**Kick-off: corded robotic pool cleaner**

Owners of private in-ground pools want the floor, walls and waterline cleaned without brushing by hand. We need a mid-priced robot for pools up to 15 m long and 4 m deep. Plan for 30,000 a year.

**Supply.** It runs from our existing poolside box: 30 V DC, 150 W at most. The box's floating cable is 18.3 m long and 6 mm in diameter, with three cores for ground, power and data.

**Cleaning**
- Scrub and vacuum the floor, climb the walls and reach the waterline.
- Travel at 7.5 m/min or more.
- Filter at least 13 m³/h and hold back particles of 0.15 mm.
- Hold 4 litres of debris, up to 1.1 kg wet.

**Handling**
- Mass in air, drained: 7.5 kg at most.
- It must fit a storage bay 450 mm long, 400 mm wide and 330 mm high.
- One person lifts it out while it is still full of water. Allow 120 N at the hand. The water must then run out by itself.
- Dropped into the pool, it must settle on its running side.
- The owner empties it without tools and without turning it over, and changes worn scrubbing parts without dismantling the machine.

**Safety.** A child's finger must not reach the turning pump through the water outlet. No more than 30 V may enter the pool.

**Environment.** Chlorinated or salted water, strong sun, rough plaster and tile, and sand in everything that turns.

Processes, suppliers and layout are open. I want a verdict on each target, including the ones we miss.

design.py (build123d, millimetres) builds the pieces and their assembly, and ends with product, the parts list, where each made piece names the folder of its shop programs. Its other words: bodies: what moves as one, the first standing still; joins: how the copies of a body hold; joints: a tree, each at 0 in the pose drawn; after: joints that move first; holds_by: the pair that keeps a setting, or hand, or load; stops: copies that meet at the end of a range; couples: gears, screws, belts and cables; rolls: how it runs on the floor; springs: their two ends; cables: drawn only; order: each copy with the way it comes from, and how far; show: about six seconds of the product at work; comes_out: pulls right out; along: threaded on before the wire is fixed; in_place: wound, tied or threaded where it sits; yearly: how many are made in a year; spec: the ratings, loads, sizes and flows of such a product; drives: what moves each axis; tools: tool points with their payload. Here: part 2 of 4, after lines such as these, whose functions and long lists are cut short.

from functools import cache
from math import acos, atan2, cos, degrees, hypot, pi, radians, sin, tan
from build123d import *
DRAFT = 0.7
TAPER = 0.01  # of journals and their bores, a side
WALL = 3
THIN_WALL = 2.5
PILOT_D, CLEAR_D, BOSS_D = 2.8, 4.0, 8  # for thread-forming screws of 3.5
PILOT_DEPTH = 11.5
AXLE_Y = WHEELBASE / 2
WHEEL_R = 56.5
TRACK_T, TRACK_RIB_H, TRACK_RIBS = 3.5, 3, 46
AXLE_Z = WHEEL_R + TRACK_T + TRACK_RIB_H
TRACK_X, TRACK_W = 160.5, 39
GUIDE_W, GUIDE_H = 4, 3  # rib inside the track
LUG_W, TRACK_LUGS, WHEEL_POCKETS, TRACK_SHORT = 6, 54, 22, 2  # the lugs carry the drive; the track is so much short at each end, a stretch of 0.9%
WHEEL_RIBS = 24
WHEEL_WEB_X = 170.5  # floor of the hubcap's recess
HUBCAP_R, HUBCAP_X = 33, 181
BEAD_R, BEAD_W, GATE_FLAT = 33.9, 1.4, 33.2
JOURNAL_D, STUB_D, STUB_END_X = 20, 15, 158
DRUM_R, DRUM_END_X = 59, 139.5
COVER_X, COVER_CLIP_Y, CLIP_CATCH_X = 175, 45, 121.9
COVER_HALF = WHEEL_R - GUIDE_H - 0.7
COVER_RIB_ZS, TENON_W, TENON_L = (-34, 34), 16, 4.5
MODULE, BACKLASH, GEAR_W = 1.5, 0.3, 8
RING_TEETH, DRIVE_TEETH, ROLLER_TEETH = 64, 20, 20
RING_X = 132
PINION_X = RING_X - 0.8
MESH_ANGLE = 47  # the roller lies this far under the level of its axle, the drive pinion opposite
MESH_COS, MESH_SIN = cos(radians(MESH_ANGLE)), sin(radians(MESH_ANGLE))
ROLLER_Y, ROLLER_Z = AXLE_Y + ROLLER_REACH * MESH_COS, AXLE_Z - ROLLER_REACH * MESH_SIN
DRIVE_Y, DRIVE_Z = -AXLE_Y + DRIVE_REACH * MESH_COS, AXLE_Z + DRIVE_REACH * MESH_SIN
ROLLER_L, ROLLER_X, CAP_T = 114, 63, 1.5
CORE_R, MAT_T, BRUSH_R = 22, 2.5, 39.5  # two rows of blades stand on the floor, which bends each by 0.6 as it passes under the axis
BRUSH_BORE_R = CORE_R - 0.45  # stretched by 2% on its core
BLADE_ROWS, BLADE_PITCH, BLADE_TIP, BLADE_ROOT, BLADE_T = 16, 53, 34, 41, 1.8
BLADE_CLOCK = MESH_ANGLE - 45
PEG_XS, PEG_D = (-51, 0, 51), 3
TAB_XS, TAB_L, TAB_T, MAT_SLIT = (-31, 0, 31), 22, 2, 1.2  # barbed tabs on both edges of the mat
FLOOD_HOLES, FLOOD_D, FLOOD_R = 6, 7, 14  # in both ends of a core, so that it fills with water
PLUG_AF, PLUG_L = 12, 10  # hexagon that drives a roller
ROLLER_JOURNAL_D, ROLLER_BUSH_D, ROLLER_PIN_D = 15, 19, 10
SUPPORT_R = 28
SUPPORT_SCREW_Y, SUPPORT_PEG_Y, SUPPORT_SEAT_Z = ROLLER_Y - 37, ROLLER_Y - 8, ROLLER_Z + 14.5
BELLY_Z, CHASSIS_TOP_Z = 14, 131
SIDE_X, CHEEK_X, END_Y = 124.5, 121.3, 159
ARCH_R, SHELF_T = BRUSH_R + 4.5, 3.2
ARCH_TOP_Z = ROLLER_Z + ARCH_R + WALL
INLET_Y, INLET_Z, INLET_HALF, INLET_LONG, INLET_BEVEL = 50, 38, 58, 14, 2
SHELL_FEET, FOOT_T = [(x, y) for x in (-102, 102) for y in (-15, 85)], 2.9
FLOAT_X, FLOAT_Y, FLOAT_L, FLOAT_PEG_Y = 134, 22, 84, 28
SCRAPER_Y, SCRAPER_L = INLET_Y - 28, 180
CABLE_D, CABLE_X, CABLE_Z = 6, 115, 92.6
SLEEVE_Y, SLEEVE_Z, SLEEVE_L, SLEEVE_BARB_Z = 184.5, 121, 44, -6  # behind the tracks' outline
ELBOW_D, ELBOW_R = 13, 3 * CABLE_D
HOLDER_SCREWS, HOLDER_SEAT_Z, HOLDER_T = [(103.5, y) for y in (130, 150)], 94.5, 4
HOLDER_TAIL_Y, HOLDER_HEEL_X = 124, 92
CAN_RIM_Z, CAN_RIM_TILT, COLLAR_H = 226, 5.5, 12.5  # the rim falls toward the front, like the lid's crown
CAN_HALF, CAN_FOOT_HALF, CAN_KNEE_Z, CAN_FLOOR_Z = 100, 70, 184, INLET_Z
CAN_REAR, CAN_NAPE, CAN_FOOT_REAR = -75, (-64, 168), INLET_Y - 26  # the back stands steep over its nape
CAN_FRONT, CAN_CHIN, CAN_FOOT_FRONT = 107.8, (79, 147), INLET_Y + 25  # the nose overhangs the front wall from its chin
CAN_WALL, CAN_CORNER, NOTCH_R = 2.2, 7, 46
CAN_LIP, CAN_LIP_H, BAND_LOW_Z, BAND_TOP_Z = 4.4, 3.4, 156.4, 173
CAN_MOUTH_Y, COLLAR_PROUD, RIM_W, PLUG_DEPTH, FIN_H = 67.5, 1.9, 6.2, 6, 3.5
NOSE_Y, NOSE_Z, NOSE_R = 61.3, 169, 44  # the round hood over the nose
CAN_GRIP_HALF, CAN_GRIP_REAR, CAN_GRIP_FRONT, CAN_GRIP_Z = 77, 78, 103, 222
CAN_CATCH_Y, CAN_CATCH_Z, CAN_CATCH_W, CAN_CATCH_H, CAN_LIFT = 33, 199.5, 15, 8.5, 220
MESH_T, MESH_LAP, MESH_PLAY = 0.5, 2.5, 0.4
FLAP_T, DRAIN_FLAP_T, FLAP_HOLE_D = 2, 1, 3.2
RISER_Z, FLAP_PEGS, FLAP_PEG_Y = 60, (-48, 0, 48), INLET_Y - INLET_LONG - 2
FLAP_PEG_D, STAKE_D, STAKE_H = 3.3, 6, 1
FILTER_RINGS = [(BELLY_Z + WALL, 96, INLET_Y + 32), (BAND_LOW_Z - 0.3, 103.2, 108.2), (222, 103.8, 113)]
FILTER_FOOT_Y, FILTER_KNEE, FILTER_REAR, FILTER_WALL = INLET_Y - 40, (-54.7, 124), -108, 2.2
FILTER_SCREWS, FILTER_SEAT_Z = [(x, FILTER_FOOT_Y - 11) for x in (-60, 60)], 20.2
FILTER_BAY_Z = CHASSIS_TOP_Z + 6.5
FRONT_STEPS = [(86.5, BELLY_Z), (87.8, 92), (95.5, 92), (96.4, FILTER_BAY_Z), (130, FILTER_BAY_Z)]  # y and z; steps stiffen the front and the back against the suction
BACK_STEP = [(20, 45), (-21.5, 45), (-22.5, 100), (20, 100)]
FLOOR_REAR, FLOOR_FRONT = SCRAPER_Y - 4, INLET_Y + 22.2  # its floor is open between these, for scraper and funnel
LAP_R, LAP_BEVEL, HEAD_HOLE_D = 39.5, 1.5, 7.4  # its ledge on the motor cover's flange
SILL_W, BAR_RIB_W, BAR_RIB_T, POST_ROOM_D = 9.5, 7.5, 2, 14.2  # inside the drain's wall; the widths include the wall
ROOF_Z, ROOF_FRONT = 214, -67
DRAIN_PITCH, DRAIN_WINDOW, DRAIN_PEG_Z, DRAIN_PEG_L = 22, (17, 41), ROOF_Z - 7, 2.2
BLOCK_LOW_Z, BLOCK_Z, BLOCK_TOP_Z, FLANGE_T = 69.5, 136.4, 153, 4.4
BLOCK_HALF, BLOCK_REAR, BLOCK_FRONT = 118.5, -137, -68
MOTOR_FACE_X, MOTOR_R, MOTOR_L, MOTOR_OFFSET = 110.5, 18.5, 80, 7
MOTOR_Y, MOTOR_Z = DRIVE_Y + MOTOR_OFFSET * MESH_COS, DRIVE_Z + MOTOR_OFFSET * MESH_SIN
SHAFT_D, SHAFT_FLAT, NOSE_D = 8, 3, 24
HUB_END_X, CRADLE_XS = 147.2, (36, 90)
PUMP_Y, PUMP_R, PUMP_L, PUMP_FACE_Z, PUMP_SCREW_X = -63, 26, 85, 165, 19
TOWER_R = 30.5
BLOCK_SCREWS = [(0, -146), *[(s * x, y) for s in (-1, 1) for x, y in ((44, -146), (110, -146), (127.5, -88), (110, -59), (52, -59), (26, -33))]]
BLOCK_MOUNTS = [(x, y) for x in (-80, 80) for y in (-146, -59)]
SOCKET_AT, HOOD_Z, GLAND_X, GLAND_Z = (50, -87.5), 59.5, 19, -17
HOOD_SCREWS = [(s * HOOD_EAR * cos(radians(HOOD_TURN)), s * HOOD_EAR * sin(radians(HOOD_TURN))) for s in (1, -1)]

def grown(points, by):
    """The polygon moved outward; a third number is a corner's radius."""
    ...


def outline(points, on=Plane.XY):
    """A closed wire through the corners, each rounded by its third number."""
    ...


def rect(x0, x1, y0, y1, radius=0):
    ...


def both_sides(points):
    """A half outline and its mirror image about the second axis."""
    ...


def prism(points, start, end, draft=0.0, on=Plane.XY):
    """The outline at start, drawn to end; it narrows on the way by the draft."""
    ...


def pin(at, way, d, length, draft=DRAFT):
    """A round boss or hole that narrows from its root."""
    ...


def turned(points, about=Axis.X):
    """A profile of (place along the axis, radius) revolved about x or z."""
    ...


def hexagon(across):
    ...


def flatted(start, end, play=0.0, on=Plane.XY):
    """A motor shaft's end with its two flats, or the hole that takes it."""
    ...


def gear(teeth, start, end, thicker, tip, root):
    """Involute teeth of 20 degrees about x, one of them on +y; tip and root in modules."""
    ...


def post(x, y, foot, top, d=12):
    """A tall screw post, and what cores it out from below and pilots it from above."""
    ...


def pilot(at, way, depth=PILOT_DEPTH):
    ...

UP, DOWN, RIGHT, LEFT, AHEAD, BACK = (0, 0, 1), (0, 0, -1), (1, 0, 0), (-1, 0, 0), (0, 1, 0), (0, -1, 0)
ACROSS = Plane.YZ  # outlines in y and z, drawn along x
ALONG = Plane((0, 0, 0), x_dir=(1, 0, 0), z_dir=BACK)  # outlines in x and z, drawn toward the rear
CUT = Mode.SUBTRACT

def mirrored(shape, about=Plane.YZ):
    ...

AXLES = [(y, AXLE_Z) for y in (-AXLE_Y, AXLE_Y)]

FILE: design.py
def tub(inset=0.0):
    """The chassis from the side, arched over both rollers, drawn right across."""
    r, end = ARCH_R + inset, END_Y - inset
    half = [(ROLLER_Y - r - 1, BELLY_Z + inset, 5 - inset), (ROLLER_Y - r, ROLLER_Z + r, r - 0.6), (end - 0.8, ROLLER_Z + r + 0.1), (end, CHASSIS_TOP_Z + inset)]
    return prism(both_sides(half), -SIDE_X, SIDE_X, on=ACROSS)


def chassis_room(inset=WALL):
    sides = both_sides([(SIDE_X - inset, 0), (SIDE_X - inset + 1.25, CHASSIS_TOP_Z + 9)])
    return tub(inset) & prism(sides, -200, 200, on=ALONG)


def beyond_cheek(far=220):
    """All that lies outside the right cheek, the wall between the rollers and the gears."""
    return prism([(CHEEK_X + 1.55, -40), (far, -40), (far, 180), (CHEEK_X - 0.55, 180)], -260, 260, on=ALONG)


def nose_slot():
    """The motor block's nose comes down this slot."""
    r = NOSE_D / 2 + 0.35
    return prism([(DRIVE_Y - r - 1, 140), (DRIVE_Y - r, DRIVE_Z - r, r - 0.6), (DRIVE_Y + r, DRIVE_Z - r, r - 0.6), (DRIVE_Y + r + 1, 120), (-81.4, 120), (-81, 140)], 142, 112, 0.55, ACROSS)


def front_notches():
    """Room for the hand pocket, and for the cable holder."""
    r = ELBOW_D / 2 + 0.3
    holder = prism([(CABLE_X - r - 3, 140), (CABLE_X - r, CABLE_Z - r + 0.15, r - 0.5), (CABLE_X + r, CABLE_Z - r + 0.15, r - 0.5), (CABLE_X + r + 0.6, 140)], -152, -165, on=ALONG)
    return [prism(both_sides([(68, 108), (100, 140)]), -152, -165, on=ALONG), holder]


def drum(y):
    """The right drum round the gears of one wheel, with the axle stub and the roller's bearing."""
    out = 1 if y > 0 else -1
    roller = (SIDE_X - 1, out * ROLLER_Y, ROLLER_Z)
    parts = [turned([(CHEEK_X - 2, 0), (CHEEK_X - 2, DRUM_R + 0.2), (DRUM_END_X, DRUM_R - 0.1), (DRUM_END_X, DRUM_R - 2.2), (SIDE_X, DRUM_R - 2.5), (SIDE_X, 0)]),
             pin((SIDE_X - 1, 0, 0), RIGHT, 9.4, STUB_END_X - SIDE_X + 1, 0.55)]
    for angle in (0, 90):  # the stub is a cross, its thrust collar two arcs on a web, clear of the pinions
        fin = prism(rect(-STUB_D / 2 - 0.2, STUB_D / 2 + 0.2, -1.5, 1.5, 0.8), SIDE_X - 1, STUB_END_X, 0.55, ACROSS)
        parts.append(Rot(angle - out * MESH_ANGLE, 0, 0) * fin)
    collar = turned([(SIDE_X - 1, 11.3), (SIDE_X - 1, 14.3), (RING_X + GEAR_W + 0.7, 14), (RING_X + GEAR_W + 0.7, 11.6)])
    arcs = collar & prism(rect(-5.6, 5.6, -20, 20), SIDE_X - 2, 150, DRAFT, ACROSS)
    web = prism(rect(-1.9, 1.9, -12.8, 12.8), SIDE_X - 1, RING_X + GEAR_W + 0.2, 0.55, ACROSS)
    parts += [Rot(-out * MESH_ANGLE, 0, 0) * part for part in (*arcs.solids(), web)]
    whole = Pos(0, y, AXLE_Z) * parts[0].fuse(*parts[1:]) + pin(roller, RIGHT, ROLLER_BUSH_D + 5.5, 6)
    return whole & beyond_cheek()


def shelf():
    """The right ledge over the track, which carries a float. It thins toward its edge."""
    plate = prism([(SIDE_X - 1, -76), (161, -72, 6), (161, 75, 60), (150, 126, 20), (SIDE_X - 1, 156)], CHASSIS_TOP_Z, CHASSIS_TOP_Z - SHELF_T)
    return plate - prism([(SIDE_X - 2, 120), (SIDE_X - 2, CHASSIS_TOP_Z - SHELF_T), (170, CHASSIS_TOP_Z - 2), (170, 120)], -170, 170, on=ALONG)


def chassis_posts():
    return [post(x, y, BELLY_Z + 1 if abs(y) < 100 else ARCH_TOP_Z - 5, CHASSIS_TOP_Z) for x, y in SHELL_FEET + BLOCK_MOUNTS]


def inlet(grow_x, grow_y, radius):
    return rect(-INLET_HALF - grow_x, INLET_HALF + grow_x, INLET_Y - INLET_LONG - grow_y, INLET_Y + INLET_LONG + grow_y, radius)


def funnel(low, high, mouth, throat):
    return Solid.make_loft([outline(mouth, Plane.XY.offset(low)), outline(throat, Plane.XY.offset(high))], ruled=True)


def belly_holes():
    """They drain the tub, and let a driver reach the connector hood's screws."""
    return [(s * (SOCKET_AT[0] + x), SOCKET_AT[1] + y) for x, y in HOOD_SCREWS for s in (1, -1)]


def side_openings():
    """In the right wall: the nose's slot, the wheel screws' pilots, the roller bushes' seats with their keyways, and the windows for the side cover's tenons and clips."""
    openings = [nose_slot(), *[pin((STUB_END_X + 0.1, y, z), LEFT, 3.5, 33, 0.55) for y, z in AXLES]]
    openings += [pin((SIDE_X + 10, s * ROLLER_Y, ROLLER_Z), LEFT, ROLLER_BUSH_D + 10 * TAPER, 14.5, degrees(TAPER)) for s in (-1, 1)]
    openings += [Pos(0, s * ROLLER_Y, ROLLER_Z) * Rot(-s * MESH_ANGLE, 0, 0) * prism(rect(-13.5, 13.5, -1.4, 1.4), SIDE_X + 6, SIDE_X + 1.8, 1, ACROSS) for s in (-1, 1)]
    openings += [prism(rect(-TENON_W / 2 - 0.15, TENON_W / 2 + 0.15, AXLE_Z + z - 1.2, AXLE_Z + z + 1.2), 126, 120, on=ACROSS) for z in COVER_RIB_ZS]
    return openings + [prism(rect(s * (COVER_CLIP_Y - 3.2), s * (COVER_CLIP_Y + 0.15), AXLE_Z - 7.3, AXLE_Z + 7.3), 126, 120, on=ACROSS) for s in (-1, 1)]


def make_chassis():
    posts, floor = chassis_posts(), BELLY_Z + WALL
    with BuildPart() as chassis:
        add(tub())
        add([side for y, _ in AXLES for side in mirrored(drum(y))])
        add(mirrored(shelf()) + [pin((0, s * SUPPORT_SCREW_Y, SUPPORT_SEAT_Z), UP, 7.4, 17, -DRAFT) for s in (-1, 1)])
        add(chassis_room(), mode=CUT)
        # inlet funnel, on which the canister stands
        add([funnel(BELLY_Z + 1, INLET_Z, inlet(30, 8, 7), inlet(10, 7, 7)), prism(inlet(2.4, 2.4, 4), INLET_Z - 1, INLET_Z + 5, 3)])
        add([funnel(BELLY_Z - 1, INLET_Z - WALL, inlet(28, 5, 4), inlet(9, 4, 4)), prism(inlet(0, 0, 3), INLET_Z - 4, INLET_Z + 6, DRAFT)], mode=CUT)
        add(prism(grown(inlet(0, 0, 3), INLET_BEVEL + 1), INLET_Z - WALL - 1, INLET_Z, 45), mode=CUT)
        # posts for the shell and the motor block; bosses for the filter well, the roller supports and the floats
        add([solid & chassis_room(WALL / 3) for solid, _ in posts])
        add([pin((x, y, floor - 1), UP, 12.6, FILTER_SEAT_Z - floor + 1, 2) for x, y in FILTER_SCREWS])
        add([pin((0, s * SUPPORT_SCREW_Y, SUPPORT_SEAT_Z + 3), UP, 7.2, PILOT_DEPTH - 0.6) & chassis_room(WALL / 2) for s in (-1, 1)])
        add([pin((s * FLOAT_X, FLOAT_Y + t * FLOAT_PEG_Y, CHASSIS_TOP_Z - 0.5), UP, 4.2, 12, 1) for s in (-1, 1) for t in (-1, 1)])
        # bosses for the cable holder, with ribs under its heel and its tail
        for x, y in HOLDER_SCREWS:
            rib = prism(rect(HOLDER_HEEL_X, x, y - 0.9, y + 0.9), HOLDER_SEAT_Z, ARCH_TOP_Z - 14, -DRAFT)
            add((pin((x, y, HOLDER_SEAT_Z), DOWN, BOSS_D, 22, -DRAFT) + rib) & chassis_room(WALL / 2))
        x, y = HOLDER_SCREWS[0]
        add(prism(rect(x, CABLE_X + 4, y - 1, y + 1), CABLE_Z - ELBOW_D / 2, ARCH_TOP_Z - 14, -DRAFT) & chassis_room(WALL / 2))
        add([hollow for _, hollows in posts for hollow in hollows], mode=CUT)
        add([pilot((x, y, HOLDER_SEAT_Z), DOWN, depth) for (x, y), depth in zip(HOLDER_SCREWS, (16, 10.2))], mode=CUT)
        add([pilot((0, s * SUPPORT_SCREW_Y, SUPPORT_SEAT_Z), UP) for s in (-1, 1)], mode=CUT)
        add([pin((0, s * SUPPORT_PEG_Y, ARCH_TOP_Z + 1), DOWN, 4.2, 6, 0) for s in (-1, 1)], mode=CUT)
        add([pin((x, y, BELLY_Z - 1), UP, d, length, draft) for x, y in FILTER_SCREWS for d, length, draft in ((7.8, FILTER_SEAT_Z - floor + 1, 2), (CLEAR_D, 9, 0))], mode=CUT)
        add([pin((x, y, BELLY_Z - 1), UP, 8, 4.3, 1) for x, y in belly_holes()], mode=CUT)
        add([prism(rect(-SCRAPER_L / 2, SCRAPER_L / 2, SCRAPER_Y - 1, SCRAPER_Y + 1), BELLY_Z - 1, floor + 1), *front_notches()], mode=CUT)
        add([side for opening in side_openings() for side in mirrored(opening)], mode=CUT)
    return chassis.part


WHEEL_IN_X = RING_X + GEAR_W


def round_axle(shape):
    return [Rot(k * 90, 0, 0) * shape for k in range(4)]


def hubcap_windows():
    """Through the wheel's web, under the lugs that hold the hubcap's bead."""
    return round_axle(prism(rect(BEAD_R - 3.4, BEAD_R + 0.05, -3.1, 3.1), WHEEL_WEB_X - 3, WHEEL_WEB_X + BEAD_W + 0.1, 0.6, ACROSS))


def lug_pockets():
    """In the inner half of the tread, open toward the chassis."""
    floor, half = WHEEL_R - GUIDE_H - 0.1, LUG_W / 2 + 0.8
    pocket = prism([(floor, 0.7 - half), (WHEEL_R + 1, -half - 0.3), (WHEEL_R + 1, half + 0.3), (floor, half - 0.7)], WHEEL_IN_X, TRACK_X - GUIDE_W / 2, 0.55, ACROSS)
    return [Rot((k + 0.5) * 360 / WHEEL_POCKETS, 0, 0) * pocket for k in range(WHEEL_POCKETS)]


def make_wheel():
    """About the axle, at its place along x: tread, ribbed cone, hub, and the ring of internal teeth."""
    web, inner, rim_x, bore, under_groove = WHEEL_WEB_X, WHEEL_IN_X, TRACK_X + 16, JOURNAL_D / 2 + 0.15, WHEEL_R - GUIDE_H - 1.8
    groove = [(TRACK_X - GUIDE_W / 2 - 0.9, WHEEL_R), (TRACK_X - GUIDE_W / 2 - 0.2, WHEEL_R - GUIDE_H - 0.1), (TRACK_X + GUIDE_W / 2 + 0.2, WHEEL_R - GUIDE_H - 0.1), (TRACK_X + GUIDE_W / 2 + 0.9, WHEEL_R)]
    profile = [(inner + 1, bore + 0.2), (inner + 1.5, bore - (web - inner) * TAPER), (web, bore), (web, BEAD_R + 0.2), (178.5, BEAD_R + 0.3), (178.5, 36.4), (170, 47), (inner + 2.6, 47.6), (inner + 2.6, under_groove - 0.3),
               (TRACK_X + 3, under_groove), (rim_x - 10, WHEEL_R - 3.4), (rim_x, WHEEL_R - 1.6), (rim_x, WHEEL_R), *groove[::-1], (inner + 0.3, WHEEL_R), (inner + 0.3, 52.6), (RING_X, 52.4), (RING_X, 46), (inner, 46), (inner, 45.1),
               (169, 44.6), (174.5, 37.6), (174.5, 36.6), (web - 2.5, 36.4), (web - 2.5, 13), (inner + 1, 12.7)]
    with BuildPart() as wheel:
        add(turned(profile))
        add(gear(RING_TEETH, RING_X - 1, inner, BACKLASH / 2, 1.25, 0.8), mode=CUT)
        rib = prism([(inner + 1, 46.2), (inner + 1, under_groove + 0.8), (TRACK_X + 3, under_groove + 0.8), (rim_x - 9, 54), (rim_x - 2, 55), (176.5, 46), (177.5, 37), (176, 37), (169.5, 46.2)], -2, 2) & prism(rect(30, 60, -1.1, 1.1), inner, 180, 0.6, ACROSS)
        add([Rot(k * 360 / WHEEL_RIBS, 0, 0) * rib for k in range(WHEEL_RIBS)])
        lug = [(web + BEAD_W, BEAD_R + 1), (web + BEAD_W, HUBCAP_R + 0.25), (web + BEAD_W + 1, HUBCAP_R + 0.25), (web + BEAD_W + 4.5, BEAD_R + 1)]
        add(round_axle(prism(lug, -2.9, 2.9)))
        add([*hubcap_windows(), *lug_pockets()], mode=CUT)
    return wheel.part


def make_wheel_bush():  # screwed to the stub; the wheel runs on it
    r, web = JOURNAL_D / 2, WHEEL_WEB_X + 0.3
    with BuildPart() as bush:
        add(turned([(WHEEL_IN_X + 1, STUB_D / 2 + 0.2), (WHEEL_IN_X + 1, r - 0.9), (WHEEL_IN_X + 1.6, r - (web - WHEEL_IN_X) * TAPER), (web, r), (web, r + 3.5), (web + 2.2, r + 3.5), (web + 2.2, 7.5),
                    (STUB_END_X + WALL, 7.3), (STUB_END_X + WALL, 2.3), (STUB_END_X, 2.3), (STUB_END_X, STUB_D / 2)]))
        # four keys stand between the stub's fins, so that the bush can't turn and undo its screw
        add(round_axle(prism([(1.4, 5.2), (5.2, 1.4), (8.4, 1.4), (6.1, 6.1), (1.4, 8.4)], STUB_END_X + 1, STUB_END_X - 5, 1, ACROSS)))
    return bush.part


def make_hubcap():
    x, r, web = HUBCAP_X, HUBCAP_R, WHEEL_WEB_X
    with BuildPart() as cap:
        with BuildSketch():
            with BuildLine():
                ThreePointArc((x - 1.4, 0), (x - 1.05, 4.5), (x, 9))
                ThreePointArc((x, 9), (x - 0.3, 20), (x - 1.5, r - 3.4))
                Polyline((x - 1.5, r - 3.4), (x - 2.3, r - 2.9), (x - 1.9, r - 2), (x - 2.1, r - 0.7), (x - 3, r - 0.1), (web + BEAD_W, r + 0.05),
                         (web + BEAD_W, BEAD_R), (web + 0.7, BEAD_R), (web, r), (web, r - 1.3), (x - 4.2, r - 1.6),
                         (x - 2.6, 20), (x - 2.3, 9), (x - 3.5, 0), (x - 1.4, 0))
            make_face()
        revolve(axis=Axis.X)
        add(prism(rect(web - 1, x, GATE_FLAT, 40), -10, 10), mode=CUT)  # a flat on the bead keeps the gate's mark off the wheel
    return cap.part


def stadium(r, x):
    y = AXLE_Y - TRACK_SHORT
    ends = [Edge.make_three_point_arc((x, s * y, -s * r), (x, s * (y + r), 0), (x, s * y, s * r)) for s in (1, -1)]
    return Wire([ends[0], Edge.make_line((x, y, r), (x, -y, r)), ends[1], Edge.make_line((x, -y, -r), (x, y, -r))])


def round_track(count, r, start):
    """Even places along the track at that radius, with z outward; start is the run from the top of the front wheel to the first."""
    y, places = AXLE_Y - TRACK_SHORT, []
    half_lap = 2 * y + pi * r
    for k in range(count // 2):
        run = (start + 2 * k * half_lap / count) % half_lap
        on_straight = min(run, 2 * y)
        place = Pos(0, y - on_straight, 0) * Rot(degrees((run - on_straight) / r), 0, 0) * Pos(0, 0, r)
        places += [place, Rot(180, 0, 0) * place]
    return places


CLEATS = round_track(TRACK_RIBS, WHEEL_R + TRACK_T, 4)


def band(rows):
    """A solid stadium through rows of (x, radius)."""
    return Solid.make_loft([stadium(r, x) for x, r in rows], ruled=True)


def make_track():
    """About its middle, at its free length; it is stretched over two wheels, guided by the rib and driven by the lugs inside."""
    half, r, fall = TRACK_W / 2, WHEEL_R + TRACK_T, 0.2
    guide = [(-GUIDE_W / 2 - 0.5, WHEEL_R), (-GUIDE_W / 2 + 0.2, WHEEL_R - GUIDE_H), (GUIDE_W / 2 - 0.2, WHEEL_R - GUIDE_H), (GUIDE_W / 2 + 0.5, WHEEL_R)]
    section = [(-3.2, -0.6), (3.2, -0.6), (1.5, TRACK_RIB_H, 1), (-1.5, TRACK_RIB_H, 1)]
    cleat = prism(section, 0, half - 0.3, 0.55, ACROSS) + prism(section, 0, 0.3 - half, 0.55, ACROSS)
    pitch_r, tip = WHEEL_R + TRACK_T / 2, 0.05 - TRACK_T / 2 - GUIDE_H
    lug = prism(both_sides([(LUG_W / 2 + 0.3, -1), (LUG_W / 2 - 0.6, tip)]), -1, 2 - half, 0.55, ACROSS)
    with BuildPart() as track:
        add(band([(-half, r - fall), (0, r), (half, r - fall)]))
        add([place * cleat for place in CLEATS])
        add(band([(-half - 1, WHEEL_R + fall), *guide, (half + 1, WHEEL_R + fall)]), mode=CUT)
        add([place * lug for place in round_track(TRACK_LUGS, pitch_r, -pi * pitch_r / 2)])
    return track.part

def side_cover_body(inset=0.0):
    """About the middle between the axles, at its place along x; both ends are bevelled, the rear one more."""
    body = prism(rect(-101 + inset, 101 - inset, inset - COVER_HALF, COVER_HALF - inset, 2.5 - inset), 143 - inset, COVER_X - inset, DRAFT, ACROSS)
    for (y, _), (knee, bevel) in zip(AXLES, ((167, 16), (171, 5))):
        r = WHEEL_R + inset
        body -= Pos(0, y, 0) * turned([(135, 0), (135, r + 1.2), (knee - inset * 0.5, r + 1.7, 3), (COVER_X + 0.4 - inset, r + bevel - inset * 0.6), (180, r + bevel + 0.2), (180, 0)])
    return body


def make_side_cover():
    back = COVER_X - 2
    with BuildPart() as cover:
        add(side_cover_body())
        add(side_cover_body(2.2), mode=CUT)
        # two ribs stand on the chassis, each with a tenon in its wall, and two clips catch behind that wall
        half, tip = TENON_W / 2, SIDE_X - TENON_L
        tenoned = prism(both_sides([(half - 1, tip), (half - 0.04, tip + 1.5), (half, SIDE_X), (40, SIDE_X), (40, COVER_X)]), -40, 40, on=Plane.YX)
        add([prism(rect(-38, 38, z - 1.1, z + 1.1), back, tip - 1, 0.55, ACROSS) & tenoned for z in COVER_RIB_ZS])
        y = COVER_CLIP_Y
        side = [(back, y + 1.4), (SIDE_X + 1, y + 0.9), (SIDE_X + 0.8, y), (CLIP_CATCH_X + 0.02, y), (CLIP_CATCH_X, y + 0.85), (CLIP_CATCH_X - 0.8, y + 0.8), (117.5, y - 0.5), (117.5, y - 1.3), (back, y - 1.85)]
        add(mirrored(prism(side, -9, 9) & prism(rect(30, 60, -7.7, 7.7), back, 117, DRAFT, ACROSS), Plane.XZ))
    return cover.part


def make_drive_pinion():  # about the motor's shaft, at its place along x; two flats drive it; a washer, screwed with thread lock on the shaft's end, keeps it on
    end = PINION_X + GEAR_W
    with BuildPart() as pinion:
        add(gear(DRIVE_TEETH, PINION_X, end, -BACKLASH / 2, 1, 1.25))
        add(pin((end - 1, 0, 0), RIGHT, 13.4, HUB_END_X - end + 1))
        add(turned([(PINION_X - 1, 10.8), (end - THIN_WALL, 10.7), (end - THIN_WALL, 6.6), (PINION_X - 1, 6.5)]), mode=CUT)
        add(flatted(PINION_X - 1, HUB_END_X + 1, 0.03, ACROSS), mode=CUT)
    return pinion.part


PLUG_X = ROLLER_X + ROLLER_L / 2 - PLUG_L


def make_roller_pinion():  # about the roller's axis, at its place along x
    end = PINION_X + GEAR_W
    with BuildPart() as pinion:
        add(gear(ROLLER_TEETH, PINION_X, end, -BACKLASH / 2, 1, 1.25))
        add(pin((PINION_X + 1, 0, 0), LEFT, ROLLER_JOURNAL_D, PINION_X + 0.8 - PLUG_X - PLUG_L, 0.57))
        add(prism(hexagon(PLUG_AF), PLUG_X + PLUG_L + 0.3, PLUG_X, 0.55, ACROSS))
        add(turned([(end + 1, 0), (end + 1, 10.8), (PINION_X + THIN_WALL, 10.7), (PINION_X + THIN_WALL, 4.4), (PLUG_X + WALL, 3.9), (PLUG_X + WALL, 2), (PLUG_X - 1, 2), (PLUG_X - 1, 0)]), mode=CUT)
    return pinion.part


def make_roller_bush():  # pressed into the cheek; two keys stop it from turning and the pinion keeps it in
    r, bore, flange = ROLLER_BUSH_D / 2 + 0.04, ROLLER_JOURNAL_D / 2 + 0.15, SIDE_X + 5
    with BuildPart() as bush:
        add(turned([(CHEEK_X - 0.8, bore - 10 * TAPER), (CHEEK_X - 0.8, r - 0.5), (CHEEK_X, r - (flange - CHEEK_X) * TAPER), (flange, r), (flange, r + 2), (flange + 1.4, r + 2), (flange + 1.4, bore + 0.4), (flange + 1, bore)]))
        add(mirrored(prism(rect(r - 1, r + 1.7, -1.25, 1.25), flange + 0.5, flange - 3, 1, ACROSS), Plane.XZ))
    return bush.part


CORE_BORE_R = CORE_R - 2


def flood_holes(start, length):
    return [Rot(k * 360 / FLOOD_HOLES, 0, 0) * pin((start, FLOOD_R, 0), RIGHT, FLOOD_D, length, 0) for k in range(FLOOD_HOLES)]


def tab_slots():
    half = MAT_SLIT / 2 + TAB_T + 0.05
    return [prism(rect(x - TAB_L / 2 - 0.5, x + TAB_L / 2 + 0.5, -half, half), -CORE_R - 1, 2 - CORE_BORE_R, 0.55) for x in TAB_XS]


def make_roller_core():
    """About its middle; the pinion's hexagon goes into the +x end, the cap into the other."""
    half, socket = ROLLER_L / 2, ROLLER_L / 2 - PLUG_L
    with BuildPart() as core:
        add(turned([(-half, CORE_BORE_R), (-half, CORE_R), (half, CORE_R), (half, CORE_BORE_R), (socket, CORE_BORE_R - 0.2), (socket, 9), (half, 8.8), (half, 0), (socket - 12.5, 0),
                    (socket - 12.5, 3.8), (socket - THIN_WALL, 4), (socket - THIN_WALL, CORE_BORE_R - 1), (8 - half, CORE_BORE_R)]))
        add([prism(hexagon(PLUG_AF + 0.15), half + 0.3, socket, 0.55, ACROSS), pilot((socket, 0, 0), LEFT, 11)], mode=CUT)
        add(mirrored(prism(rect(-half - 1, 2.7 - half, -1.7, 1.7), CORE_R + 1, CORE_BORE_R - 1, 1), Plane.XY), mode=CUT)  # for the cap's lugs
        add([pin((x, 0, CORE_R - 1), UP, PEG_D, MAT_T + 1.2, 2) for x in PEG_XS])
        add([*tab_slots(), *flood_holes(socket - THIN_WALL - 1, THIN_WALL + 2)], mode=CUT)
    return core.part


def make_roller_cap():  # the roller's bearing on the centre support, about its face
    r, bore = CORE_BORE_R + 0.04, ROLLER_PIN_D / 2 + 0.15
    with BuildPart() as cap:
        add(turned([(0, bore + 0.5), (0, CORE_R), (CAP_T, CORE_R), (CAP_T, r), (8, r), (8.8, r - 0.6), (8.8, r - 2), (2.2, r - 2.2), (2.2, bore + 2.3), (10, bore + 2.1), (10, bore - 10 * TAPER), (0.5, bore)]))
        add(mirrored(prism(rect(-1.5, 1.5, r - 1, CORE_R - 0.4), CAP_T - 0.5, CAP_T + 2.4, 1, ACROSS), Plane.XY))
        add(flood_holes(-1, 4), mode=CUT)
    return cap.part


def make_brush():  # the mat is moulded curled and not flat
    """Sixteen rows of blades, each row a step further along. It is wrapped round the core in place, over the pegs, and its tabs are pushed through the slots."""
    half, root = ROLLER_L / 2, CORE_R + 1
    slit, back, catch = MAT_SLIT / 2, MAT_SLIT / 2 + TAB_T, 1.2 - CORE_BORE_R
    tab = [(slit, -root), (back, -root), (back, catch), (back + 0.8, catch), (back + 0.8, catch + 0.6), (slit + 0.8, catch + 3), (slit, catch + 3)]
    with BuildPart() as brush:
        add(turned([(-half, BRUSH_BORE_R), (-half, CORE_R + MAT_T), (half, CORE_R + MAT_T), (half, BRUSH_BORE_R)]))
        blades = []
        for row in range(BLADE_ROWS):
            angle = (row + 0.5) * 360 / BLADE_ROWS
            for k in range(-2, 2):
                x = BLADE_PITCH * (k + angle / 360) - 2
                tips, roots = ([max(-half, min(half, x + s * width / 2)) for s in (-1, 1)] for width in (BLADE_TIP, BLADE_ROOT))
                if tips[1] - tips[0] > 5:
                    side = [(roots[0], root), (roots[1], root), (tips[1], BRUSH_R, 1), (tips[0], BRUSH_R, 1)]
                    blades.append(Rot(angle + BLADE_CLOCK, 0, 0) * prism(side, -BLADE_T / 2, BLADE_T / 2))
        add(blades)
        add([pin((x, 0, CORE_R - 1), UP, PEG_D, MAT_T + 2, 0) for x in PEG_XS], mode=CUT)
        add(prism(rect(-half - 1, half + 1, -slit, slit), 0, -root - MAT_T), mode=CUT)
        add([side for x in TAB_XS for side in mirrored(prism(tab, x - TAB_L / 2, x + TAB_L / 2, on=ACROSS), Plane.XZ)])
    return brush.part


def make_centre_support():
    """About the front rollers' axis. Its tail lies in the chassis' arch, on a peg and one screw that is reached from below, between the brushes."""
    y, seat, face = SUPPORT_SCREW_Y - ROLLER_Y, SUPPORT_SEAT_Z - ROLLER_Z, ROLLER_X - ROLLER_L / 2 - CAP_T - 0.3
    arch = pin((-10, 0, 0), RIGHT, 2 * ARCH_R - 0.1, 20, 0)
    with BuildPart() as support:
        add(mirrored(turned([(0, 2.6), (0, SUPPORT_R), (2.8, SUPPORT_R), (2.8, SUPPORT_R - 2.4), (1.3, SUPPORT_R - 2.6), (1.3, 7.6), (face, 7.5), (face, ROLLER_PIN_D / 2),
                             (face + 10.4, ROLLER_PIN_D / 2 - 10.4 * TAPER), (face + 11, ROLLER_PIN_D / 2 - 0.7), (face + 11, 2.8)])))
        tail = [(-26.5, 3), (y + 4.4, seat - WALL + 0.5), (y + 4.4, 46), (-1, 46), (-1, 26.5), (-18, 19)]
        add(prism(tail, -1.3, 1.3, on=ACROSS) & arch)
        add((prism(tail, -2.8, 2.8, on=ACROSS) & arch) - pin((-10, 0, 0), RIGHT, 2 * ARCH_R - 5, 20, 0))
        add(prism(rect(y - 4.5, -22.5, seat - WALL, seat), -4.2, 4.2, on=ACROSS) & arch)
        add(pin((0, SUPPORT_PEG_Y - ROLLER_Y, ARCH_R - 2), UP, 4, 4.3, 0))
        add(pin((0, y, seat + 1), DOWN, CLEAR_D, 5, 0), mode=CUT)
    return support.part


SCRAPER = both_sides([(0.5, 4), (0.9, BELLY_Z - 3), (1.6, BELLY_Z - 0.1), (1.05, BELLY_Z - 0.1), (1.05, BELLY_Z + WALL), (3.5, BELLY_Z + WALL), (3.5, BELLY_Z + WALL + 2)])


def make_scraper():  # a soft lip behind the inlet, pulled through its slot until the barb catches
    with BuildPart() as scraper:
        with BuildSketch(ACROSS):
            Polygon(*SCRAPER, align=None)
        extrude(amount=SCRAPER_L / 2 - 0.2, both=True)
    return scraper.part


def make_float():  # closed-cell foam inside the shell's flank
    half = FLOAT_L / 2
    rows = ((0, -18.6, 25, half), (12, -18.3, 24, half - 0.4), (57, -17.2, -4, half - 2))
    with BuildPart() as block:
        add(Solid.make_loft([outline(rect(x0, x1, -y, y, 4), Plane.XY.offset(z)) for z, x0, x1, y in rows], ruled=True))
        add([pin((0, s * FLOAT_PEG_Y, -0.1), UP, 4, 13, 1) for s in (-1, 1)], mode=CUT)
    return block.part


ELBOW_TOP, ELBOW_END = CABLE_Z + ELBOW_R - SLEEVE_Z, HOLDER_TAIL_Y - SLEEVE_Y


def elbow(section, end=ELBOW_END):
    """The section drawn down from the holder's socket, round the bend and back into the chassis."""
    start, axis = Pos(0, 0, ELBOW_TOP) * section, Axis((0, -ELBOW_R, ELBOW_TOP), LEFT)
    return [Solid.revolve(start, 90, axis), Solid.extrude(start.rotate(axis, 90), (0, end + ELBOW_R, 0))]


def holder_socket():
    return pin((0, 0, 1), DOWN, 12, 1.4 - ELBOW_TOP, 0.55)


def make_cable_holder():
    """About the sleeve's axis: a socket, an elbow that is open toward the drum and runs on into the chassis, and a ribbed foot."""
    bend, seat, heel = ELBOW_TOP, HOLDER_SEAT_Z - SLEEVE_Z, HOLDER_HEEL_X - CABLE_X
    screws, r = [(x - CABLE_X, y - SLEEVE_Y) for x, y in HOLDER_SCREWS], CABLE_D / 2 + 0.15
    (_, rear), (_, front) = screws
    with BuildSketch() as channel:
        Circle(r)
        Polygon((0, -r), (10, -r - 0.15), (10, r + 0.15), (0, r), align=None)
    with BuildPart() as holder:
        add([turned([(0, 0), (0, 8.5), (bend - 2, 8.4), (bend - 7, 4), (bend - 7, 0)], Axis.Z), *elbow(Face(Wire.make_circle(ELBOW_D / 2)))])
        add(prism(rect(ELBOW_END + 0.5, front + 5, seat - 0.11, seat + HOLDER_T + 0.11), 0, heel, 0.55, ACROSS))
        add(prism(rect((rear + front) / 2 - 1.4, (rear + front) / 2 + 1.4, seat + 1, seat + HOLDER_T + 6), 0, heel + 1, 0.55, ACROSS))
        add([*elbow(channel.face(), ELBOW_END - 1), holder_socket()], mode=CUT)
        add(mirrored(prism(rect(-2.9, 2.9, SLEEVE_BARB_Z + 0.1, bend - 0.8), 10, 4.5, 1, ACROSS)), mode=CUT)  # for the sleeve's barbs
        add([pin((x, y, seat - 1), UP, CLEAR_D, 6, 0) for x, y in screws], mode=CUT)
    return holder.part


def make_cable_sleeve():
    """The ribbed bend relief, standing on its holder."""
    with BuildPart() as sleeve:
        add(turned([(-9.8, 3), (-9.8, 5.6), (-9, 6), (0, 6.05), (0, 8.4), (SLEEVE_L, 8.2, 1), (SLEEVE_L, 5.8), (8, 4.4), (0, 3)], Axis.Z))
        add(turned([(SLEEVE_BARB_Z, 5), (SLEEVE_BARB_Z, 6.9), (SLEEVE_BARB_Z - 0.6, 6.9), (-9.4, 5)], Axis.Z) & prism(rect(-9, 9, -2.5, 2.5), 0, -10))
        for z in (7, 18.5, 30):
            add(mirrored(prism([(2, z - 1.3), (10, z - 1.8), (10, z + 1.8), (2, z + 1.3)], -10, 10, on=ACROSS), Plane.XZ), mode=CUT)
    return sleeve.part


# ---------------------------------------------------------------- canister
def slope_plane(foot, knee, x_dir):
    """The outside of one wall of the canister: x runs along the floor, y up the wall, z outward."""
    rise = (Vector(knee) - Vector(foot)).normalized()
    return Plane(foot, x_dir=x_dir, z_dir=Vector(x_dir).cross(rise))


CAN_SIDE = slope_plane((CAN_FOOT_HALF, 0, CAN_FLOOR_Z), (CAN_HALF, 0, CAN_KNEE_Z), AHEAD)
CAN_FACE = slope_plane((0, CAN_FOOT_FRONT, CAN_FLOOR_Z), (0, *CAN_CHIN), LEFT)
CAN_BACK = slope_plane((0, CAN_FOOT_REAR, CAN_FLOOR_Z), (0, *CAN_NAPE), RIGHT)
CAN_UPPER = slope_plane((0, *CAN_NAPE), (0, CAN_REAR, ROOF_Z), RIGHT)
LEFT_WALL = slope_plane((-CAN_FOOT_HALF, 0, CAN_FLOOR_Z), (-CAN_HALF, 0, CAN_KNEE_Z), AHEAD)
CAN_MOUTH = rect(-CAN_HALF, CAN_HALF, CAN_REAR, CAN_MOUTH_Y, CAN_CORNER)
INLET_FLAP = rect(-INLET_HALF - 3, INLET_HALF + 3, -4.5, 2 * INLET_LONG + 7.5, 3)
# The windows, on the axes of their walls.
SIDE_WINDOW = [(31.5, 7, 4), (61, 7, 4), (58, 142, 6), (-58, 142, 4)]
FACE_WINDOW = [(7, 7, 3), (61, 7, 3), (81, 105, 4), (7, 105, 3)]
BACK_WINDOWS = [both_sides([(61, 8, 4), (70, 62, 4)]), [(54.5, 70, 4), (71.4, 70, 4), (85, 150, 4), (54.5, 150, 4)]]
UPPER_X, UPPER_WINDOW = 71, rect(-16.5, 16.5, 4.5, 43, 3)
SIDE_MESH, FACE_MESH, UPPER_MESH = (grown(window, MESH_LAP) for window in (SIDE_WINDOW, FACE_WINDOW, UPPER_WINDOW))
BACK_MESH = both_sides([(63.1, 5.5, 4), (87.9, 152.5, 4), (52, 152.5, 4), (52, 64.5, 2)])
UPPER_WALLS = [Plane(Pos(s * UPPER_X, 0, 0) * CAN_UPPER.location) for s in (1, -1)]
IN_REBATE = Pos(0, 0, -MESH_T / 2)
SIDE_MESHES, UPPER_MESHES = (CAN_SIDE.location * IN_REBATE, LEFT_WALL.location * IN_REBATE.inverse()), [wall.location * IN_REBATE for wall in UPPER_WALLS]
FRONT_MESHES, REAR_MESH = [CAN_FACE.location * IN_REBATE * Rot(0, turn, 0) for turn in (180, 0)], CAN_BACK.location * IN_REBATE


def notch(grow, start, end, draft=0.55):
    """The bay in the canister's back that stands round the pump."""
    r = NOTCH_R + grow
    return prism([(-r, -140), (r, -140), (r, PUMP_Y + r, r - 0.15), (-r, PUMP_Y + r, r - 0.15)], start, end, draft)


def rim_z(y, sink=0.0):
    return CAN_RIM_Z - sink - y * tan(radians(CAN_RIM_TILT))


def under_rim(sink=0.0):
    return prism([(-140, 100), (140, 100), (140, rim_z(140, sink)), (-140, rim_z(-140, sink))], -140, 140, on=ACROSS)


def under_brim(sink=0.0):
    """All that lies under the basket's edge, which runs parallel to the rim and curves down to the band on the nose."""
    y, z = NOSE_Y + NOSE_R - 5 - sink, BAND_TOP_Z - sink
    return prism([(-140, 0), (140, 0), (140, z), (y + 0.9, z), (y - 1.1, rim_z(y, COLLAR_H + sink), 32 - sink), (-140, rim_z(-140, COLLAR_H + sink))], -140, 140, on=ACROSS)


def under_lip(rise=0.0):
    """All that lies under the basket's lip and band, which seat on the filter well and the pump duct's roof."""
    y, z = NOSE_Y + NOSE_R - 5 - CAN_LIP_H, ROOF_Z + THIN_WALL
    edge = [(-140, z), (ROOF_FRONT + 2, z), (y - 1.1, rim_z(y, COLLAR_H + CAN_LIP_H), 32 - CAN_LIP_H), (y + 1.7, BAND_LOW_Z), (170, BAND_LOW_Z), (170, 90), (-140, 90)]
    return Pos(0, 0, rise) * prism(edge, -170, 170, on=ACROSS)


def along_line(points, z):
    """The first number of the line through points of (number, height), at that height."""
    (a, low), (b, high) = next(pair for pair in zip(points, points[1:]) if z <= pair[1][1])
    return a + (b - a) * (z - low) / (high - low)


def basket(inset=0.0):
    """The basket as a solid body, or the room inside it."""
    top, jaw = CAN_RIM_Z, BAND_LOW_Z + 0.8 + inset * 0.8
    side, face, back, upper = (inset / hypot(p.z_dir.X, p.z_dir.Y) for p in (CAN_SIDE, CAN_FACE, CAN_BACK, CAN_UPPER))
    half = [(CAN_FOOT_HALF - side, CAN_FLOOR_Z), (CAN_HALF - side, CAN_KNEE_Z), (CAN_HALF + 0.45 - side, top)]
    rear = [(CAN_FOOT_REAR + back, CAN_FLOOR_Z), (CAN_NAPE[0] + back, CAN_NAPE[1]), (CAN_REAR + upper, ROOF_Z), (CAN_REAR - 0.2 + upper, top)]
    front = [(CAN_FOOT_FRONT - face, CAN_FLOOR_Z), (CAN_CHIN[0] - face, CAN_CHIN[1] + inset * 0.7), (CAN_FRONT - inset, jaw), (CAN_FRONT + 0.7 - inset, top)]
    wires = [outline(rect(-along_line(half, z), along_line(half, z), along_line(rear, z), along_line(front, z), CAN_CORNER - inset), Plane.XY.offset(z))
             for z in sorted({z for _, z in half + rear + front})]
    return Solid.make_loft(wires, ruled=True) - notch(inset + 2.6, 80, top + 5) - prism(rect(-99, 99, -99, 99), 0, CAN_FLOOR_Z + inset)


def riser(inset=0.0):
    return prism(grown(inlet(5, 5.6, 6), -inset), CAN_FLOOR_Z + 1 - inset, RISER_Z - inset, DRAFT)


def pane(windows, mesh, on, pull, reach, draft=3):
    """Windows in a leaning wall and the rebate for their mesh, cored along the pull."""
    lean = on.y_dir.dot(Vector(pull)) / on.z_dir.dot(Vector(pull))

    def sunk(points, outer, inner):
        sections = [outline([(x, y + (at + MESH_T) * lean, r) for x, y, r in grown(points, (at + MESH_T) * tan(radians(draft)))], on.offset(at)) for at in (outer, inner)]
        return Solid.make_loft(sections, ruled=True)

    low = min(y for _, y, _ in mesh) + 10
    rebate = [(x, y - lean * MESH_T * ((y < low) == (lean > 0)), r) for x, y, r in grown(mesh, MESH_PLAY / 2)]
    return [sunk(rebate, reach, -MESH_T), *[sunk(window, 0.5, -CAN_WALL - 0.4) for window in windows]]


def panes(reach=1.0):
    """In the right wall, the front and the upper back, and in the sloping back, which is cored from below."""
    front = [half for part in pane([FACE_WINDOW], FACE_MESH, CAN_FACE, AHEAD, reach) for half in mirrored(part)]
    upper = [part for wall in UPPER_WALLS for part in pane([UPPER_WINDOW], UPPER_MESH, wall, BACK, reach)]
    back = pane([*BACK_WINDOWS, [(-x, y, r) for x, y, r in BACK_WINDOWS[1]]], BACK_MESH, CAN_BACK, DOWN, 1, 6.5)
    return pane([SIDE_WINDOW], SIDE_MESH, CAN_SIDE, RIGHT, reach), front, upper, back


def catch_window(reach=1.0):
    opening = rect(CAN_CATCH_Y - CAN_CATCH_W / 2 - 0.3, CAN_CATCH_Y + CAN_CATCH_W / 2 + 0.3, CAN_CATCH_Z - CAN_CATCH_H - 0.4, CAN_CATCH_Z + 0.15)
    return prism(opening, CAN_HALF - CAN_WALL - 0.4, CAN_HALF + reach, -1, ACROSS)


def make_canister(head_d=STAKE_D):
    lip = rect(-CAN_HALF - CAN_LIP, CAN_HALF + CAN_LIP, CAN_REAR - CAN_LIP, CAN_FRONT + 0.8, CAN_CORNER + 2)
    side, front, upper, back = panes()
    with BuildPart() as canister:
        add(basket())
        add(prism(lip, BAND_LOW_Z - 1, CAN_RIM_Z - 1, -0.55) - under_lip() - notch(1.9, 150, CAN_RIM_Z + 5))
        add(under_brim(), mode=Mode.INTERSECT)
        corners = prism(grown(lip, -2.1), BAND_LOW_Z - 1, BAND_TOP_Z - 2.4, 1) & prism(rect(88, 110, NOSE_Y + NOSE_R - 5.2, 120), 150, 180, 1)
        add(mirrored(corners - basket()), mode=CUT)  # the band's ends are cored from below
        add(basket(CAN_WALL), mode=CUT)
        for cut in (*[half for part in (*side, catch_window()) for half in mirrored(part)], *front, *upper, *back):
            add(cut, mode=CUT)
        # riser over the inlet, with pegs that are staked over the flap
        add([riser(), *[pin((x, FLAP_PEG_Y, RISER_Z - 0.5), UP, FLAP_PEG_D, FLAP_T + 0.5, 0) for x in FLAP_PEGS]])
        add([pin((x, FLAP_PEG_Y, RISER_Z + FLAP_T), UP, head_d, STAKE_H * (STAKE_D / head_d) ** 2, 0) for x in FLAP_PEGS])
        add([riser(CAN_WALL), Pos(0, 1.25) * prism(inlet(-1.5, -1.25, 3), RISER_Z - 4, RISER_Z + 1)], mode=CUT)
    return canister.part


def mesh_panel(points):  # woven, 100 microns, welded into its rebate; it is drawn as a plain sheet
    with BuildPart() as panel:
        with BuildSketch():
            add(Face(outline(points)))
        extrude(amount=MESH_T / 2, both=True)
    return panel.part


def make_side_mesh():
    return mesh_panel(SIDE_MESH)


def make_front_mesh():
    return mesh_panel(FACE_MESH)


def make_upper_mesh():
    return mesh_panel(UPPER_MESH)


def make_rear_mesh():
    return mesh_panel(BACK_MESH)


def make_inlet_flap():  # the pump lifts it; it drops and keeps the dirt in
    with BuildPart() as flap:
        with BuildSketch():
            add(Face(outline(INLET_FLAP)))
            with Locations(*[(x, 0) for x in FLAP_PEGS]):
                Circle(FLAP_HOLE_D / 2, mode=CUT)
        extrude(amount=FLAP_T)
    return flap.part


def collar(inset, widens=False):
    """The collar round the mouth and the pump's bay as a solid, or the same so far inside; it narrows upward unless it widens."""
    low, high, draft = 186, 244, 0.8
    half_draft = (high - low) / 2 * tan(radians(draft))
    ends = (high, low) if widens else (low, high)
    return prism(grown(CAN_MOUTH, COLLAR_PROUD - inset + half_draft), *ends, draft) - notch(inset + 0.05 + half_draft, *((low - 1, high + 1) if widens else (high + 1, low - 1)), draft)


def nose_hood(inset=0.0):
    """The round hood over the nose; its cheeks stand inside the basket's walls."""
    half, r, edge = CAN_HALF - CAN_WALL - 0.3 - inset, NOSE_R - inset, 5 - inset
    barrel = Pos(0, NOSE_Y, NOSE_Z) * Rot(-90, 0, 0) * turned([(-half - 0.1, 0), (-half - 0.1, r, edge), (half + 0.1, r, edge), (half + 0.1, 0)])
    return barrel & prism(rect(-half, half, CAN_MOUTH_Y - 1.5 - 2 * inset, 130), NOSE_Z + 0.5 - inset, 220, 0.55)


def canister_grip(inset=0.0):
    """The grip on the hood, or the fingers' room in it, which is open toward the front."""
    rear, top, front = CAN_GRIP_REAR + inset, CAN_GRIP_Z - inset, CAN_GRIP_FRONT + 30 * inset
    side = prism([(rear - 1, 180), (rear, top, 8 - inset), (front, top + (front - rear) * 0.02 * bool(inset)), (front + 0.6, 180)], -90, 90, on=ACROSS)
    half = CAN_GRIP_HALF - inset
    return side & prism(both_sides([(half + 0.6, 179), (half, top + 0.2 * bool(inset) - 0.01, 2.8 - inset)]), -rear + 2, -front - 1, -0.55 * bool(inset), ALONG)


def catch():
    """The right tab with its ribbed button, which reaches into the basket's window and is pressed in to take the top off."""
    x, top, low, half = CAN_HALF - CAN_WALL - 0.3, CAN_CATCH_Z, CAN_CATCH_Z - CAN_CATCH_H, CAN_CATCH_W / 2
    side = [(x - 3, top + 12), (x - 3, low - 2), (x - 0.8, low - 2), (x, low), (x + 1.4, low + 2), (x + 1.9, top), (x, top), (x - 0.1, top + 12)]
    grooves = [prism(rect(CAN_CATCH_Y + k * 3 - 0.55, CAN_CATCH_Y + k * 3 + 0.55, low, top - 1.2), CAN_HALF + 1, x + 0.7, 1, ACROSS) for k in (-1.5, -0.5, 0.5, 1.5)]
    return (prism(side, -CAN_CATCH_Y - 9, -CAN_CATCH_Y + 9, on=ALONG) & prism(rect(90, 110, CAN_CATCH_Y - half, CAN_CATCH_Y + half), low - 3, top + 13, -0.55)) - grooves


def make_canister_top():
    """The rim is a channel, open downward: its outer wall stands on the basket's edge, its inner wall plugs into the basket."""
    x, half = CAN_HALF + COLLAR_PROUD, CAN_CATCH_W / 2
    over_catch = mirrored(prism(rect(90, 110, CAN_CATCH_Y - half - 2.5, CAN_CATCH_Y + half + 2.5), 245, 185, 0.55))
    fin = prism([(-63, rim_z(-63, 1)), (-63, rim_z(-63, -FIN_H), 1.5), (50, rim_z(50, -FIN_H), 2), (54, rim_z(54, 1))], x - 5, x + 1, on=ACROSS) & prism(rect(x - 1.7, x - 0.3, -70, 60), 218, 240, 0.55)
    # the hood's lower corners lean in with the basket's walls, and are thickened inside
    clear_of_corners = prism(both_sides([(CAN_HALF, 50), (CAN_HALF, 85), (92.9, 93), (92.9, 103.9, 3)]), NOSE_Z - 3, 225, 0.55)
    with BuildPart() as top:
        add((collar(0) & under_rim()) - under_rim(COLLAR_H))
        add([(nose_hood() & basket(CAN_WALL + 0.3)) - under_brim(PLUG_DEPTH), canister_grip() - nose_hood(1)])
        add([nose_hood(CAN_WALL) & clear_of_corners, canister_grip(CAN_WALL) - nose_hood()], mode=CUT)
        add((collar(2) & under_rim(CAN_WALL)) - over_catch, mode=CUT)
        add((collar(RIM_W - 2, True) & under_rim(1)) - under_rim(COLLAR_H + PLUG_DEPTH))
        add(mirrored(prism(rect(90, 110, CAN_CATCH_Y - half - 1.8, CAN_CATCH_Y + half + 1.8), 190, 215, 1) & under_rim(COLLAR_H)), mode=CUT)  # slits beside the tabs
        add([*mirrored(catch()), *mirrored(fin)])
        add(collar(RIM_W), mode=CUT)
        # over each catch the channel is open upward
        add(mirrored(prism(rect(x - RIM_W + 2.1, x - 2.1, CAN_CATCH_Y - half, CAN_CATCH_Y + half), 226, rim_z(CAN_CATCH_Y, COLLAR_H - 2.6), DRAFT)), mode=CUT)
    return top.part


# ---------------------------------------------------------------- filter well
DRAIN_PEGS = [k * DRAIN_PITCH for k in (-3, -1, 1, 3)]
DRAIN_FLAP = rect(-4 * DRAIN_PITCH - 2, 4 * DRAIN_PITCH + 2, -DRAIN_WINDOW[1] - 10.5, 6, 2)


def filter_body(inset=0.0):
    """A funnel from the belly up to the canister's lip, which leans back over the motor block and has a bay for each post and for the pump."""
    (knee_y, knee_z), foot, flange = FILTER_KNEE, FILTER_RINGS[0][0], BLOCK_Z + WALL
    rings = [outline(rect(inset - half, half - inset, FILTER_REAR + inset * (1 + (ROOF_Z - 20 - z) / 225), front - inset, 11 - inset), Plane.XY.offset(z)) for z, half, front in FILTER_RINGS]
    over_block = [(-130, flange), (knee_y - 0.2 + inset, flange)] if inset else [(-130, BLOCK_TOP_Z), (BLOCK_FRONT - 0.1, BLOCK_TOP_Z), (BLOCK_FRONT + 0.75, flange), (knee_y - 0.2, flange)]
    steps = [(y - inset, z + inset) for y, z in FRONT_STEPS]
    side = [(FILTER_FOOT_Y + 0.68 + 1.2 * inset, foot - 1), *steps, (130, 230), (-130, 230), *over_block, (knee_y + inset, knee_z + 0.3 * inset)]
    profile = prism(side, -120, 120, on=ACROSS) + prism(grown(BACK_STEP, -inset), -120, 120, on=ACROSS)
    x, rear, front = SHELL_FEET[-1][0] - 8.9, SHELL_FEET[0][1], SHELL_FEET[1][1]
    bays = [prism(grown(rect(x, 130, *ys, 3), inset), 10, FILTER_BAY_Z + inset, 0.55) for ys in ((rear - 10.4, rear + 10.4), (front - 10.4, 130))]
    stem = notch(inset * 0.9 - 1.4, 40, flange)
    return (Solid.make_loft(rings, ruled=True) & profile) - [*mirrored(bays[0]), *mirrored(bays[1]), stem]


def drain_windows():
    wide, high = DRAIN_WINDOW
    return [prism(rect((k - 3.5) * DRAIN_PITCH - wide / 2, (k - 3.5) * DRAIN_PITCH + wide / 2, DRAIN_PEG_Z - 7, DRAIN_PEG_Z - 7 - high, 3), 1 - FILTER_REAR, -4 - FILTER_REAR, 1, ALONG) for k in range(8)]


def filter_rim(rise=0.0):
    """All that lies under the well's rim, on which the canister's lip and the pump duct's roof seat."""
    return under_lip(rise) + prism(rect(-170, 170, -140, 170), 0, 100) - prism(rect(-180, 180, -150, ROOF_FRONT + 0.2), ROOF_Z + rise, 230, -3)


def filter_floor():
    """Two strips that hold the feet of the front and the back straight; the front one bears on the inlet's funnel."""
    foot = FILTER_RINGS[0][0]
    strips = [prism(rect(-120, 120, *ys), foot, foot + FILTER_WALL, DRAFT) for ys in ((0, FLOOR_REAR), (FLOOR_FRONT, 130))]
    return [strip & filter_body(FILTER_WALL / 2) for strip in strips]


def filter_lap():
    """The back's ledge lies on the motor cover's flange and drops over the screw heads, which hold it against the suction. Its bevel keeps the water's way open."""
    flange, rear, inside = BLOCK_Z + WALL, BLOCK_FRONT + 1.5, FILTER_KNEE[0] - 0.2 + FILTER_WALL
    top, half = flange + FILTER_WALL, FILTER_RINGS[1][1] - FILTER_WALL
    straight = prism([(rear, flange), (inside, flange), (inside - LAP_BEVEL, top), (rear + 0.1, top)], -half, half, on=ACROSS)
    stem = notch(-0.6, flange, top, 3) & prism(rect(-half, half, rear + 1, 0), flange, top)
    heads = [pin((x, y, flange - 1), UP, HEAD_HOLE_D, 5, 0) for x, y in BLOCK_SCREWS + BLOCK_MOUNTS if abs(x) < half]
    return straight + stem - [pin((0, PUMP_Y, flange), UP, 2 * LAP_R, 5, -DRAFT), *heads]


def drain_ribs():
    """A sill that lies on the motor cover and bears on the duct's posts, and a rib on each bar between the windows."""
    sill = prism(rect(-120, 120, FILTER_REAR, FILTER_REAR + SILL_W), BLOCK_TOP_Z, BLOCK_TOP_Z + FILTER_WALL, DRAFT) & filter_body(FILTER_WALL / 2)
    rib = prism(rect(-BAR_RIB_T / 2, BAR_RIB_T / 2, FILTER_REAR + FILTER_WALL / 2, FILTER_REAR + BAR_RIB_W), BLOCK_TOP_Z + 1, DRAIN_PEG_Z - 2, 0.55)
    posts = [pin((x, y, BLOCK_TOP_Z), UP, POST_ROOM_D, ROOF_Z - BLOCK_TOP_Z, -0.55) for x, y in DUCT_POSTS]
    return sill + [Pos(k * DRAIN_PITCH, 0) * rib for k in range(-3, 4)] - posts

def make_filter_well():
    """With the motor cover, the duct's roof and the canister's lip it shuts in the clean side of the filter, so that the pump draws through the inlet."""
    with BuildPart() as well:
        add(filter_body() & filter_rim())
        add([pin((x, y, FILTER_SEAT_Z), UP, BOSS_D - 0.4, 21, -DRAFT) for x, y in FILTER_SCREWS])
        add(filter_body(FILTER_WALL), mode=CUT)
        add([*filter_floor(), filter_lap(), drain_ribs()])
        add([pin((x, FILTER_REAR + 0.5, DRAIN_PEG_Z), BACK, FLAP_PEG_D, DRAIN_PEG_L + 0.5, 0) for x in DRAIN_PEGS])
        add([*drain_windows(), *[pilot((x, y, FILTER_SEAT_Z), UP) for x, y in FILTER_SCREWS]], mode=CUT)
    return well.part


def make_drain_flap():  # lets the water out when the robot is lifted; the pump's suction shuts it, and the duct's lip keeps it on its pegs
    with BuildPart() as flap:
        with BuildSketch():
            add(Face(outline(DRAIN_FLAP)))
            with Locations(*[(x, 0) for x in DRAIN_PEGS]):
                Circle(FLAP_HOLE_D / 2, mode=CUT)
        extrude(amount=DRAIN_FLAP_T)
    return flap.part


# ---------------------------------------------------------------- motor block and pump
def block_plan(grow, start, end, draft=DRAFT, tower_end=None):
    """The block from above: a crossbar for the two gearmotors and a round stem for the pump motor."""
    bar = prism(grown(rect(-BLOCK_HALF, BLOCK_HALF, BLOCK_REAR, BLOCK_FRONT, 10), grow), start, end, draft)
    tower_end = tower_end or end
    return bar + pin((0, PUMP_Y, start), UP if tower_end > start else DOWN, 2 * (TOWER_R + grow), abs(tower_end - start), draft)


def housing_body(inset=0.0):
    """The housing is bevelled at the rear, where it clears the roller's arch."""
    slant = Plane(Vector(0, MOTOR_Y, MOTOR_Z) - Vector(0, MESH_COS, MESH_SIN) * (MOTOR_R + 3.6 - inset), x_dir=RIGHT, z_dir=(0, -MESH_COS, -MESH_SIN))
    return block_plan(-inset, BLOCK_Z - 0.5 + inset, BLOCK_LOW_Z + inset) - prism(rect(-150, 150, -70, 70), 0, 50, on=slant)


def gearbox_room(start, end, play=0.0):
    return pin((start, MOTOR_Y, MOTOR_Z), RIGHT, 2 * MOTOR_R + play, end - start, 0)
